**Kick-off: KF40 hinged wing nut clamp**

Our vacuum customers join pumps, gauges and forelines with KF40 flanges, and fitters remake those joints often, in tight places. We need a hinged clamp closed by a wing nut, worked without tools. We plan 50,000 a year at a factory cost of no more than 3 euros each.

**It must fit (ISO 2861)**
- Two flanges, 55 mm across, 3 mm thick at the rim, with backs tapered at 15 degrees, on 44.5 mm tube.
- A centring ring with a 3.9 mm web and a 42 x 5 mm FKM O-ring. Seating this seal takes about 700 N along the pipe.

**Handling**
- It goes on from the side, over flanges already in place.
- Opening it must not call for taking any piece off.
- On a fresh, unsqueezed seal, a pinch of at most 50 N must bring it far enough together for the nut to take over.

**Strength**
- Finger tightening, 0.5 to 1 N m, must hold the joint from high vacuum to 1.5 bar above atmosphere.
- Some fitters will reach 2 N m, about 2 kN of clamping pull. Nothing may break.
- The flanges must seat before the clamp closes on itself, at 2 N m too.

**Room and mass, clamp tightened on a joint**
- At most 105 x 80 mm across the pipe.
- Along the pipe, at most 18 mm for the body and 24 mm for the turning wing nut, because bends and valves start close behind the flanges.
- At most 100 g, since it often hangs on thin gauge tubing.

**Surroundings**
- Room air in clean areas, wiped with isopropanol. No rust and no flakes.
- Lines are baked at up to 150 °C. The joint must stay sealed throughout.

Flanges and seals are sold separately. Materials, processes and suppliers are open.

**Design reasoning**

**What the joint asks for**

1. **The stack sets the closing stroke.** Two 3 mm rims and a 5 mm O-ring measure 11.0 mm. Seated on the 3.9 mm web they measure 9.9 mm. With 15 degree flanks, 1 mm of inward movement gives 2 x tan 15° = 0.54 mm along the pipe. The clamp therefore has to move inward about 2 mm on each side.

2. **Overpressure sets the working load.** Vacuum pulls the flanges together by itself. At 1.5 bar, a 52 mm sealing circle adds 2,120 mm² x 0.15 MPa = 320 N to the seal's 700 N. With friction of 0.3, two halves pressing with R each give R / tan(15° + 16.7°) = 1.62 R along the pipe. So R is about 630 N, if the load sits at the crowns.

3. **The strong hand sets the strength.** On an M5 thread, torque / (0.2 x 5 mm) gives 0.5 to 1 kN at finger tightness and 2 kN at 2 N m.

**Getting leverage inside 105 mm**

4. **One bolt opposite the hinge.** The hinge pins stand 36.7 mm from the pipe's centre and the bolt 39.5 mm on the other side. The lever is 76.2 / 36.7 = 2.08, so 630 N on the rims needs about 300 N in the bolt, below the 500 N of a light finger turn. A lever of 2.5 would put the bolt 55 mm out, and the clamp over its nut would be 42.5 + 55 + 10.7 = 108 mm long, which is too much. Bolt and nut stand beside the ring, so on a tight joint they end below its crown.

5. **A link with two pins, not one shared pin.** At 2 kN in the bolt the hinge carries 1.08 times as much, 2.15 kN. Two identical halves lapped on one 2.45 mm pin would load it in single shear, at 2,150 / 4.71 = 456 MPa. A fork and tongue would restore double shear but need two different castings. A link in a slot in each half gives double shear, 228 MPa, with one casting. It also lets the halves shift sideways and centre on the rims.

6. **The bolt stays on the clamp.** A loose bolt would have to be taken out at every opening. Here an M5 bolt turns on a third pin and swings out of an open fork, with its nut and washer still on it.

**Closing over a fresh seal**

7. **A groove with its own entrance.** The groove is 9.8 mm wide at the rims. At its ends, closing the halves runs along the flank and wedges nothing, so a plain groove would meet an 11.0 mm stack there with about 1 mm too little room. Toward both ends the groove therefore has an 11 mm lead-in, with a 40 degree ramp up to the true flank. The halves close until the lugs are about 13 mm apart without squeezing the O-ring.

8. **The crown bears first.** The groove's radius is 0.4 mm larger than the flanges', so contact starts at the crown, where inward movement wedges best.

9. **Bolt length follows from that gap.** From the bolt's pin to the washer's seat is 5.2 + 13 + 12.4 = 30.6 mm. Add 1 mm of washer, 0.4 mm to clear the retaining nibs and a 0.6 mm tip chamfer. A bolt of 37 mm from its pin leaves 4.4 mm of thread in the nut. From there the nut travels about 10 mm.

10. **The lugs must not meet first.** On a seated joint the halves stand about 1.0 mm apart at the hinge, play included, and 2.0 mm at the pipe's centre. That makes 1.0 + 1.0 x 2.08 = 3.1 mm at the bolt.

**Strength within 16 mm and 100 g**

11. **Half rings in die-cast aluminium A380.** The two halves hold about 26 cm³. In steel that is some 200 g, twice the whole allowance. Milling 100,000 halves a year would use up the cost target. Die casting gives the groove, ear and lug in one shot. At the crown the wall is 5.5 mm, and the lips are 2.7 mm thick at the rims.

12. **Link in hardened C45, 7.5 x 2 mm.** Beside its 2.6 mm holes it carries 2,150 / (4.9 x 2) = 220 MPa. The pins press in the holes with 2,150 / (2.45 x 2) = 440 MPa, hence the hardening.

13. **Pins in hardened 420 stainless.** The bolt's pin is the hardest worked. With the cheeks' reaction at the slot's edge it bends with 1,000 N x 1.4 mm, or 970 MPa. To keep this span short, the fork is only 5.3 mm wide round a 5 mm eye.

14. **Bolt in hardened 23MnB4.** At 2 kN the thread carries 2,000 / 14.2 = 141 MPa.

15. **Wing nut in hot-forged brass.** Die-cast zinc would make the wings more cheaply, but it creeps above 100 °C and would slacken in a bake. Brass keeps its thread at 150 °C, for about a gram more and a higher price. The lead angle of about 3.2 degrees makes the thread self-locking.

16. **Nibs hold the washer.** The washer's seat is bounded by nibs 0.4 mm high at the lug's outer corners, so a tight washer cannot slide off the prongs.

**Making 50,000 a year**

- **Half ring (2):** die-cast, slots sawn, pin holes drilled in one set-up, tumbled and sanded. The die opens square to the split face, so the groove needs no slide. The sides have 0.8 degrees of draft.
- **Link (1):** pierced and blanked from strip, hardened, nickel plated. Holes and edge margins are wider than the strip is thick.
- **Pin (3, all alike):** headed from wire, knurled at one end, hardened, passivated.
- **Swing bolt (1):** a ball is headed and trimmed flat, the thread rolled and the eye drilled; then hardened and nickel plated.
- **Wing nut (1):** hot-forged in brass and trimmed, foot faced and hole drilled in one set-up, nickel plated, tapped last so that the thread keeps its size.
- **Washer (1):** bought, ISO 7092 M5, nickel-plated steel.

**Putting it together**

1. Lay the lower half in a fixture and put the link in its ear.
2. Slip in the first pin, plain end first, and press its knurl home.
3. Put the bolt's eye in the lug and press in the second pin.
4. Place the upper half over the link and press in the third pin.
5. Add the washer and run on the nut.
6. Check the swing, try the clamp on a master flange pair, wash and bag it.

**Check against the brief**

- **Cost, 3 euros:** not costed; quotes for the pieces and assembly are needed before release. One die for both halves, one pin for three places, and cast, forged or headed pieces serve it. The brass nut costs more than a zinc one would.
- **Flanges and tube:** met. The flanks are at 15 degrees, and the 48.2 mm bore clears the 44.5 mm tube.
- **Goes on from the side:** met. Opened by 90 degrees, the lugs stand about 115 mm apart, and the flanges are 55 mm across.
- **Nothing taken off to open:** met. Even with the lugs 13 mm apart, the washer clears the nibs with 4.4 mm of thread left in the nut. The nut can still be unscrewed completely and lost. To prevent that, the bolt must be made about 4 mm longer and its tip spread after assembly; at 37 mm a spread tip would stop the nut before the washer clears the nibs over a fresh seal.
- **Pinch of 50 N:** to be tested. The lead-in has no spare width over an 11.0 mm stack, so it must be widened by the tolerances of O-ring, rims and casting.
- **1.5 bar at finger tightness:** to be tested. Contact spreading away from the crowns will need more than the 300 N worked out above.
- **2 N m without breaking:** to be tested. Away from its pin holes the half ring is estimated to reach 207 MPa in tension and 275 in compression, above A380's proof stress of 160 but below its strength of 320, so a small permanent set is likely. The bolt's pin may also start to bend for good near 2 kN, because a reaction deeper in the cheeks raises its stress. A thicker crown and bolt's pin are needed to prevent both, and the stress at the pin holes is still to be worked out.
- **Seats before closing on itself:** 3.1 mm is left at first seating. An estimated 1 mm is left at 2 kN, to be tested.
- **105 x 80 mm across the pipe:** met, about 93 x 70.
- **18 and 24 mm along the pipe:** met, 16 for the body and 21.4 for the nut.
- **100 g:** met, 87 g.
- **150 °C bake:** to be tested. The brass nut keeps its thread at that heat. The aluminium halves may still relax a little, so the nut has to be checked afterwards and retightened if it has slackened. That doesn't keep the joint sealed during the bake: the pull left at 150 °C has to be worked out, and thicker halves or an alloy that creeps less chosen if it is too low.
- **No rust or flakes:** to be tested on the plated pieces. Isopropanol attacks none of the metals.

design.py (build123d, millimetres) builds the pieces and their assembly, and ends with product, the parts list, where each made piece names the folder of its shop programs. Its other words: bodies: what moves as one, the first standing still; joins: how the copies of a body hold; joints: a tree, each at 0 in the pose drawn; after: joints that move first; holds_by: the pair that keeps a setting, or hand, or load; stops: copies that meet at the end of a range; order: each copy with the way it comes from, and how far; show: about six seconds of the product at work; stands: false if it is held, hung or bolted down; mounted: what a wall, door or bench holds; comes_out: pulls right out; yearly: how many are made in a year; spec: the ratings, loads, sizes and flows of such a product.

FILE: design.py
"""The pipe's axis is Y."""
from math import asin, atan2, degrees, hypot, radians, tan

from build123d import *


# Groove for two KF40 flanges and their centering ring, ISO 2861
FLANGE_D = 55
GROOVE_W = 9.8  # at the flanges' rim
FLANK_ANGLE = 15
ROOT_D, ROOT_R = 59, 2.4
BORE_D = 48.2
CROWNING = 0.4  # the groove's radius is so much over the flanges', so the crown bears first and the ends follow

# Lead-in toward both ends of the groove: it takes the flanges on an unsqueezed O-ring until the bolt reaches the fork
LEAD_W, LEAD_DROP = 11, 2.6  # at the flanges' rim, and how far they then stand off their seat
RAMP_ANGLE = 40  # from the lead-in up to the flank

# Half ring: the split face is z = 0
RING_D, RING_W = 70, 16
TAKE_UP = 0.8  # the split face stops short of the pipe's axis, so the lugs stand apart on a joint
SIDE_DRAFT, END_DRAFT = 0.8, 1.5  # the sanded sides keep the die's draft
EDGE_R, CORNER_R = 0.7, 1.5
HINGE_X, EAR_R, SHOULDER_R = -36.7, 5.8, 14
HINGE_SLOT_W, HINGE_SLOT_X = 2.3, -32.5
LUG_X, LUG_H, TOE_R = 44, 12.4, 0.9
NIB_TOP, NIB_L, NIB_RAMP, NIB_R = 12.8, 1.8, 0.8, 0.9  # keeps the washer on the prongs
SEAT_D, SEAT_DRAFT = 9.5, 10
FORK_W, FORK_X = 5.3, 35  # sawn close to the eye, to keep the pin's span short
HINGE_SLOT_LEAN, FORK_LEAN = 3, -9  # the slots' floors lean, for a thicker wall behind the groove's ends
BOLT_X, BOLT_Z = 39.5, 5.2
PIN_HOLE_D = 2.5  # drilled

# Link and pins
LINK_PITCH, LINK_W, LINK_T = 12.4, 7.5, 2  # width and thickness
PIVOT_HOLE_D = 2.6  # in the link and the bolt's eye
PIN_D, PIN_L, PIN_CHAMFER = 2.45, 15.8, 0.25  # the shank slips through cheeks and eye before the knurl bites
KNURL_D, KNURL_L = 2.7, 3.5  # over its teeth, which bite into the front cheek; drawn as a plain band

# Swing bolt, M5 x 0.8
THREAD_D, PITCH = 5, 0.8
BOLT_L, TIP_CHAMFER = 37, 0.6  # from the middle of the eye
CUP_D, CUP_DEPTH = 3, 0.4  # the hollow in the tip
THREAD_L, SHANK_D = 28, 4.42  # it rolls to the middle of 6g, with room for the nickel
EYE_D, EYE_W, NECK_R = 8, 5, 1
WASHER_BORE, WASHER_D, WASHER_T = 5.3, 9, 1  # ISO 7092 M5

# Wing nut: it bears on z = 0
HUB_FOOT_D, HUB_TOP_D, HUB_H, HUB_EDGE_R = 8.2, 7, 8, 0.3
WING_SPAN, WING_GAP, WING_H, WING_T = 21.4, 6, 18.2, 3
WING_ROOT, WING_BELLY = (3, 0.3), (9, 9.3)
WING_CORNER_R, WING_EDGE_R = 0.8, 0.6
RECESS_ARC = (6.6, 9.8), (8.4, 13), (9.4, 16.5)
RECESS_X, RECESS_R, RECESS_DEPTH = 4.7, 1.2, 0.4

HINGE_SLOT_FLOOR = Location((HINGE_SLOT_X, 0, 0), (0, HINGE_SLOT_LEAN, 0))
FORK_FLOOR = Location((FORK_X, 0, 0), (0, FORK_LEAN, 0))
UPWARD, DOWNWARD = (Align.CENTER, Align.CENTER, Align.MIN), (Align.CENTER, Align.CENTER, Align.MAX)


def slope(angle):
    return tan(radians(angle))


def under_half_ring(reach=60):
    """What lies under the ear, the split face, the bore and the lug's toe, seen along the pipe."""
    with BuildSketch() as under:
        Polygon((-reach, -reach), (reach, -reach), (reach, TOE_R), (LUG_X - TOE_R, TOE_R), (LUG_X - TOE_R, 0),
                (HINGE_X, 0), (HINGE_X, EAR_R), (-reach, EAR_R), align=None)
        with Locations((LUG_X - TOE_R, TOE_R)):
            Circle(TOE_R, mode=Mode.SUBTRACT)
        with Locations((HINGE_X, EAR_R)):
            Circle(EAR_R, mode=Mode.SUBTRACT)
        with Locations((0, -TAKE_UP)):
            Circle(BORE_D / 2)
        fillet(under.vertices().sort_by_distance((0, 0))[:2], CORNER_R)
    return under.sketch


def half_ring_body():
    """The half ring before its groove, slots and holes."""
    nib_x = LUG_X - NIB_TOP * slope(END_DRAFT)
    with BuildPart() as half:
        # Ring, ear and lug
        with BuildSketch(Plane.XZ) as outline:
            with Locations((0, -TAKE_UP)):
                Circle(RING_D / 2)
            split(bisect_by=Plane.XZ, keep=Keep.BOTTOM)
            with Locations((HINGE_X, EAR_R)):
                Circle(EAR_R)
                Rectangle(2 * EAR_R, EAR_R, align=(Align.CENTER, Align.MAX))
            fillet(outline.vertices().sort_by(Axis.Y)[-1], SHOULDER_R)
            Polygon((0, 0), (LUG_X, 0), (nib_x, NIB_TOP), (nib_x - NIB_L, NIB_TOP),
                    (nib_x - NIB_L - NIB_RAMP, LUG_H), (0, LUG_H), align=None)
            corners = outline.vertices().filter_by(lambda v: v.X > 0 and v.Y > BOLT_Z).sort_by(Axis.X)
            fillet(corners[1:], NIB_R)
            fillet(outline.vertices().sort_by_distance(corners[0])[0], CORNER_R)
        extrude(amount=RING_W, both=True)

        # Drafted sides with rounded edges
        with BuildSketch(Plane.YZ):
            Trapezoid(RING_W, RING_D / 2, 90 - SIDE_DRAFT, align=(Align.CENTER, Align.MIN))
        extrude(amount=RING_D, both=True, mode=Mode.INTERSECT)
        sides = half.faces().sort_by(Axis.Y)
        fillet([e for e in sides[0].edges() + sides[-1].edges() if e.center().Z > 1], EDGE_R)

        # Bore with rounded lip ends, and the undersides of ear and lug
        with BuildSketch(Plane.XZ):
            add(under_half_ring())
        extrude(amount=RING_W, both=True, mode=Mode.SUBTRACT)

        # The washer's seat behind the nibs
        with Locations((BOLT_X, 0, LUG_H)):
            Cone(SEAT_D / 2, SEAT_D / 2 + slope(SEAT_DRAFT), 1, align=UPWARD, mode=Mode.SUBTRACT)
    return half.part


def groove():
    """The room for the flanges: the groove and its lead-in, each turned about a centre of its own."""
    rim, flank = FLANGE_D / 2, slope(FLANK_ANGLE)
    depth, floor = rim - BORE_D / 2 + 1, ROOT_D / 2 - rim
    seated, entering = Plane.XY.offset(-TAKE_UP - CROWNING), Plane.XY.offset(-TAKE_UP - LEAD_DROP)
    with BuildPart() as room:
        with BuildSketch(seated) as section:
            with Locations((rim + CROWNING, 0)):
                Polygon((-depth, 0), (floor, 0), (floor, GROOVE_W / 2 - floor * flank),
                        (-depth, GROOVE_W / 2 + depth * flank), align=None)
            mirror(about=Plane.XZ)
            fillet(section.vertices().group_by(Axis.X)[-1], ROOT_R)
        revolve(axis=Axis(seated.origin, (0, -1, 0)), revolution_arc=180)
        with BuildSketch(entering):
            with Locations((rim, 0)):
                Polygon((-depth, 0), (floor, 0), (floor, LEAD_W / 2 - floor * slope(RAMP_ANGLE)), (0, LEAD_W / 2),
                        (-depth, LEAD_W / 2 + depth * flank), align=None)
            mirror(about=Plane.XZ)
        revolve(axis=Axis(entering.origin, (0, -1, 0)), revolution_arc=180)
    return room.part


def make_half_ring():
    with BuildPart() as half:
        add(half_ring_body())
        add(groove(), mode=Mode.SUBTRACT)
        with Locations(HINGE_SLOT_FLOOR):
            Box(RING_D, HINGE_SLOT_W, RING_D, align=(Align.MAX, Align.CENTER, Align.CENTER), mode=Mode.SUBTRACT)
        with Locations(FORK_FLOOR):
            Box(RING_D, FORK_W, RING_D, align=(Align.MIN, Align.CENTER, Align.CENTER), mode=Mode.SUBTRACT)
        with Locations(Plane.XZ), Locations((HINGE_X, EAR_R), (BOLT_X, BOLT_Z)):
            Hole(PIN_HOLE_D / 2)
    return half.part


def make_link():
    with BuildPart() as link:
        with BuildSketch():
            SlotCenterToCenter(LINK_PITCH, LINK_W, rotation=90)  # round ends
            with GridLocations(0, LINK_PITCH, 1, 2):
                Circle(PIVOT_HOLE_D / 2, mode=Mode.SUBTRACT)
        extrude(amount=LINK_T / 2, both=True)
    return link.part


def pin_profile():
    """Radius and height, from the plain end to the knurled one."""
    r, knurl, end, c = PIN_D / 2, KNURL_D / 2, PIN_L / 2, PIN_CHAMFER
    return [(0, -end), (r - c, -end), (r, c - end), (r, end - KNURL_L - c), (knurl, end - KNURL_L),
            (knurl, end - c), (r - c, end), (0, end)]


def make_pin():
    with BuildPart() as pin:
        with BuildSketch(Plane.XZ):
            Polygon(*pin_profile(), align=None)
        revolve()
    return pin.part


def make_swing_bolt():
    with BuildPart() as bolt:
        Sphere(EYE_D / 2)
        Cylinder(SHANK_D / 2, BOLT_L - THREAD_L, align=UPWARD)
        fillet(bolt.faces().filter_by(GeomType.CYLINDER)[0].edges().sort_by(Axis.Z)[0], NECK_R)
        Box(2 * EYE_D, EYE_W, BOLT_L, mode=Mode.INTERSECT)
        with Locations(Plane.XZ):
            Hole(PIVOT_HOLE_D / 2)
        with Locations((0, 0, BOLT_L)):
            Cylinder(THREAD_D / 2, THREAD_L, align=DOWNWARD)
        chamfer(bolt.edges().sort_by(Axis.Z)[-1], TIP_CHAMFER)
        with Locations((0, 0, BOLT_L)):
            Cone(CUP_D / 4, CUP_D / 2, CUP_DEPTH, align=DOWNWARD, mode=Mode.SUBTRACT)
    return bolt.part


def make_washer():
    with BuildPart() as washer:
        with BuildSketch():
            Circle(WASHER_D / 2)
            Circle(WASHER_BORE / 2, mode=Mode.SUBTRACT)
        extrude(amount=WASHER_T)
    return washer.part


def wing_nut_forging():
    """The wing nut before its hole."""
    tip = (WING_SPAN / 2, WING_H)
    low, belly, high = RECESS_ARC
    with BuildPart() as nut:
        with BuildSketch(Plane.XZ) as wing:
            with BuildLine():
                ThreePointArc(WING_ROOT, WING_BELLY, tip)
                Polyline(tip, (WING_GAP / 2, WING_H), WING_ROOT)
            make_face()
            fillet(wing.vertices().group_by(Axis.Y)[-1], WING_CORNER_R)
        extrude(amount=WING_T / 2, both=True)
        fillet(nut.edges().filter_by(Plane.XZ), WING_EDGE_R)

        # Finger recess in each face
        with BuildSketch(Plane.XZ.offset(WING_T / 2)) as recess:
            with BuildLine():
                ThreePointArc(low, belly, high)
                Polyline(high, (RECESS_X, high[1]), (RECESS_X, low[1]), low)
            make_face()
            fillet(recess.vertices(), RECESS_R)
        pocket = extrude(amount=-RECESS_DEPTH, taper=30, mode=Mode.SUBTRACT)
        mirror(pocket, Plane.XZ, mode=Mode.SUBTRACT)
        mirror(about=Plane.YZ)

        # Hub with a rounded rim
        with BuildSketch(Plane.YZ) as hub:
            Polygon((0, 0), (HUB_FOOT_D / 2, 0), (HUB_TOP_D / 2, HUB_H), (0, HUB_H), align=None)
            fillet(hub.vertices().group_by(Axis.Y)[-1].sort_by(Axis.X)[-1], HUB_EDGE_R)
        revolve()
    return nut.part


def make_wing_nut():
    with BuildPart() as nut:
        add(wing_nut_forging())
        Hole(THREAD_D / 2)
    return nut.part


# The upper half dips about its pin until the lugs meet; the bolt stands square to its seat.
SPLIT_Z = RING_D / 2 - TAKE_UP
ARM = LUG_X - TOE_R - HINGE_X
DIP = degrees(asin((LINK_PITCH - EAR_R) / hypot(ARM, EAR_R)) - atan2(EAR_R, ARM))
LOWER_PIN = Vector(HINGE_X, 0, SPLIT_Z - EAR_R)
UPPER_PIN = LOWER_PIN + (0, 0, LINK_PITCH)
BOLT_PIN = Vector(BOLT_X, 0, SPLIT_Z - BOLT_Z)
LOWER = Location((0, 0, SPLIT_Z), (180, 0, 0))
UPPER = Location(UPPER_PIN, (0, DIP, 0)) * Pos(-HINGE_X, 0, -EAR_R)
BOLT = Location(BOLT_PIN, (0, DIP, 0))
BOLT_AXIS = Plane(BOLT).z_dir
SEAT = ((UPPER * Pos(BOLT_X, 0, LUG_H)).position - BOLT_PIN).dot(BOLT_AXIS)

if __name__ == "__main__":
    half_ring, pin = make_half_ring(), make_pin()
    assembly = Compound(children=[
        LOWER * half_ring,  # Half ring-1
        UPPER * half_ring,  # Half ring-2
        Location((LOWER_PIN + UPPER_PIN) / 2, (90, 0, 0)) * make_link(),  # Link-1
        Location(LOWER_PIN, (90, 0, 0)) * pin,  # Pin-1
        Location(BOLT_PIN, (90, 0, 0)) * pin,  # Pin-2
        Location(UPPER_PIN, (90, 0, 0)) * pin,  # Pin-3
        BOLT * make_swing_bolt(),  # Swing bolt-1
        BOLT * Pos(0, 0, SEAT) * make_washer(),  # Washer-1
        BOLT * Pos(0, 0, SEAT + WASHER_T) * make_wing_nut(),  # Wing nut-1
    ])

SWING = (-9.1, 203.7)  # a wing meets the upper half, and the lower
# From the lugs to an ear on the other half's shoulder; with one hinge open, the other also goes 4 degrees inward
FOLD = (0, 179)
LOOSE = {"nut": 3 * 360}  # the washer passes over the nibs
UNLATCHED = {**LOOSE, "swing": 90}
product = {
    "name": "KF40 hinged wing nut clamp",
    "yearly": 50000,
    "pieces": {
        "Half ring": {"folder": "half_ring", "material": "aluminium A380", "finish": "aluminium"},
        "Link": {"folder": "link", "material": "steel C45", "finish": "nickel"},
        "Pin": {"folder": "pin", "material": "stainless steel 420", "finish": "stainless"},
        "Swing bolt": {"folder": "swing_bolt", "material": "bolt steel 23MnB4", "finish": "nickel",
                       "threads": [{"male": True, "d": THREAD_D, "pitch": PITCH, "from": [0, 0, BOLT_L - THREAD_L], "to": [0, 0, BOLT_L]}]},
        "Washer": {"bought": "washer ISO 7092 M5, 5.3 x 9 x 1, nickel-plated steel", "material": "steel", "finish": "nickel", "grams": 0.3},
        "Wing nut": {"folder": "wing_nut", "material": "brass", "finish": "nickel",
                     "threads": [{"male": False, "d": THREAD_D, "pitch": PITCH, "from": [0, 0, 0], "to": [0, 0, HUB_H]}]},
    },
    "bodies": {
        "lower": ["Half ring-1", "Pin-1", "Pin-2"],
        "link": ["Link-1"],
        "upper": ["Half ring-2", "Pin-3"],
        "bolt": ["Swing bolt-1"],
        "nut": ["Wing nut-1", "Washer-1"],  # the washer is loose on the bolt and does not turn with the nut
    },
    "joins": [["Pin-1", "Half ring-1", "press"], ["Pin-2", "Half ring-1", "press"], ["Pin-3", "Half ring-2", "press"]],
    # The three hinges swing freely once the nut is slack; the tight nut holds them all
    "joints": [
        {"name": "swing", "type": "hinge", "on": "lower", "moves": "bolt", "at": BOLT_PIN, "axis": [0, 1, 0],
         "range": SWING, "after": LOOSE, "holds_by": "hand"},
        {"name": "nut", "type": "screw", "on": "bolt", "moves": "nut", "at": BOLT_PIN, "axis": BOLT_AXIS,
         "pitch": PITCH, "range": [0, 23 * 360], "comes_out": True},  # out of the fork it also runs further down
        {"name": "link", "type": "hinge", "on": "lower", "moves": "link", "at": LOWER_PIN, "axis": [0, -1, 0],
         "range": FOLD, "after": UNLATCHED, "holds_by": "hand"},
        {"name": "open", "type": "hinge", "on": "link", "moves": "upper", "at": UPPER_PIN, "axis": [0, -1, 0],
         "range": FOLD, "after": UNLATCHED, "holds_by": "hand"},
    ],
    "stops": [
        {"joint": "nut", "at": 0, "between": ["Washer-1", "Half ring-2"]},
        {"joint": "swing", "at": SWING[0], "between": ["Wing nut-1", "Half ring-2"]},
        {"joint": "swing", "at": SWING[1], "between": ["Wing nut-1", "Half ring-1"]},
        *[{"joint": joint, "at": end, "between": ["Half ring-2", "Half ring-1"]} for joint in ("link", "open") for end in FOLD],
    ],
    "order": [
        {"put": ["Half ring-1"]},
        {"put": ["Link-1"], "from": [0, 0, 1], "travel": 15},
        {"put": ["Pin-1"], "from": [0, -1, 0], "travel": 20},
        {"put": ["Swing bolt-1"], "from": [0, 0, 1], "travel": 15},
        {"put": ["Pin-2"], "from": [0, -1, 0], "travel": 20},
        {"put": ["Half ring-2"], "from": [0, 0, 1], "travel": 40},
        {"put": ["Pin-3"], "from": [0, -1, 0], "travel": 20},
        {"put": ["Washer-1"], "from": BOLT_AXIS, "travel": 25},
        {"put": ["Wing nut-1"], "from": BOLT_AXIS, "travel": 25},
    ],
    "show": [
        {"move": LOOSE, "seconds": 1.2},
        {"move": {"swing": 110}, "seconds": 0.7},
        {"move": {"link": 30, "open": 45}, "seconds": 1.1},
        {"move": {"link": 0, "open": 0}, "seconds": 1.1},
        {"move": {"swing": 0}, "seconds": 0.7},
        {"move": {"nut": 0}, "seconds": 1.2},
    ],
    "stands": False,
    "mounted": ["Half ring-1"],  # both halves hang on the flanges that they clamp
    "spec": {
        "mates": [["Half ring-1", "KF40 clamp", [0, 0, SPLIT_Z + TAKE_UP], [0, 1, 0]],
                  ["Half ring-2", "KF40 clamp", (UPPER * Pos(0, 0, -TAKE_UP)).position, [0, 1, 0]]],
        "vacuum": [], "wetted": [], "mbar": 1e-7, "bar": 1.5, "bake_c": 150, "range_c": [-10, 150],
        "size": [93, 16, 69], "grams": 87,
        "loads": [{"on": "Swing bolt-1", "newtons": 2000, "way": BOLT_AXIS}, {"joint": "nut", "newton_metres": 2}],
    },
}
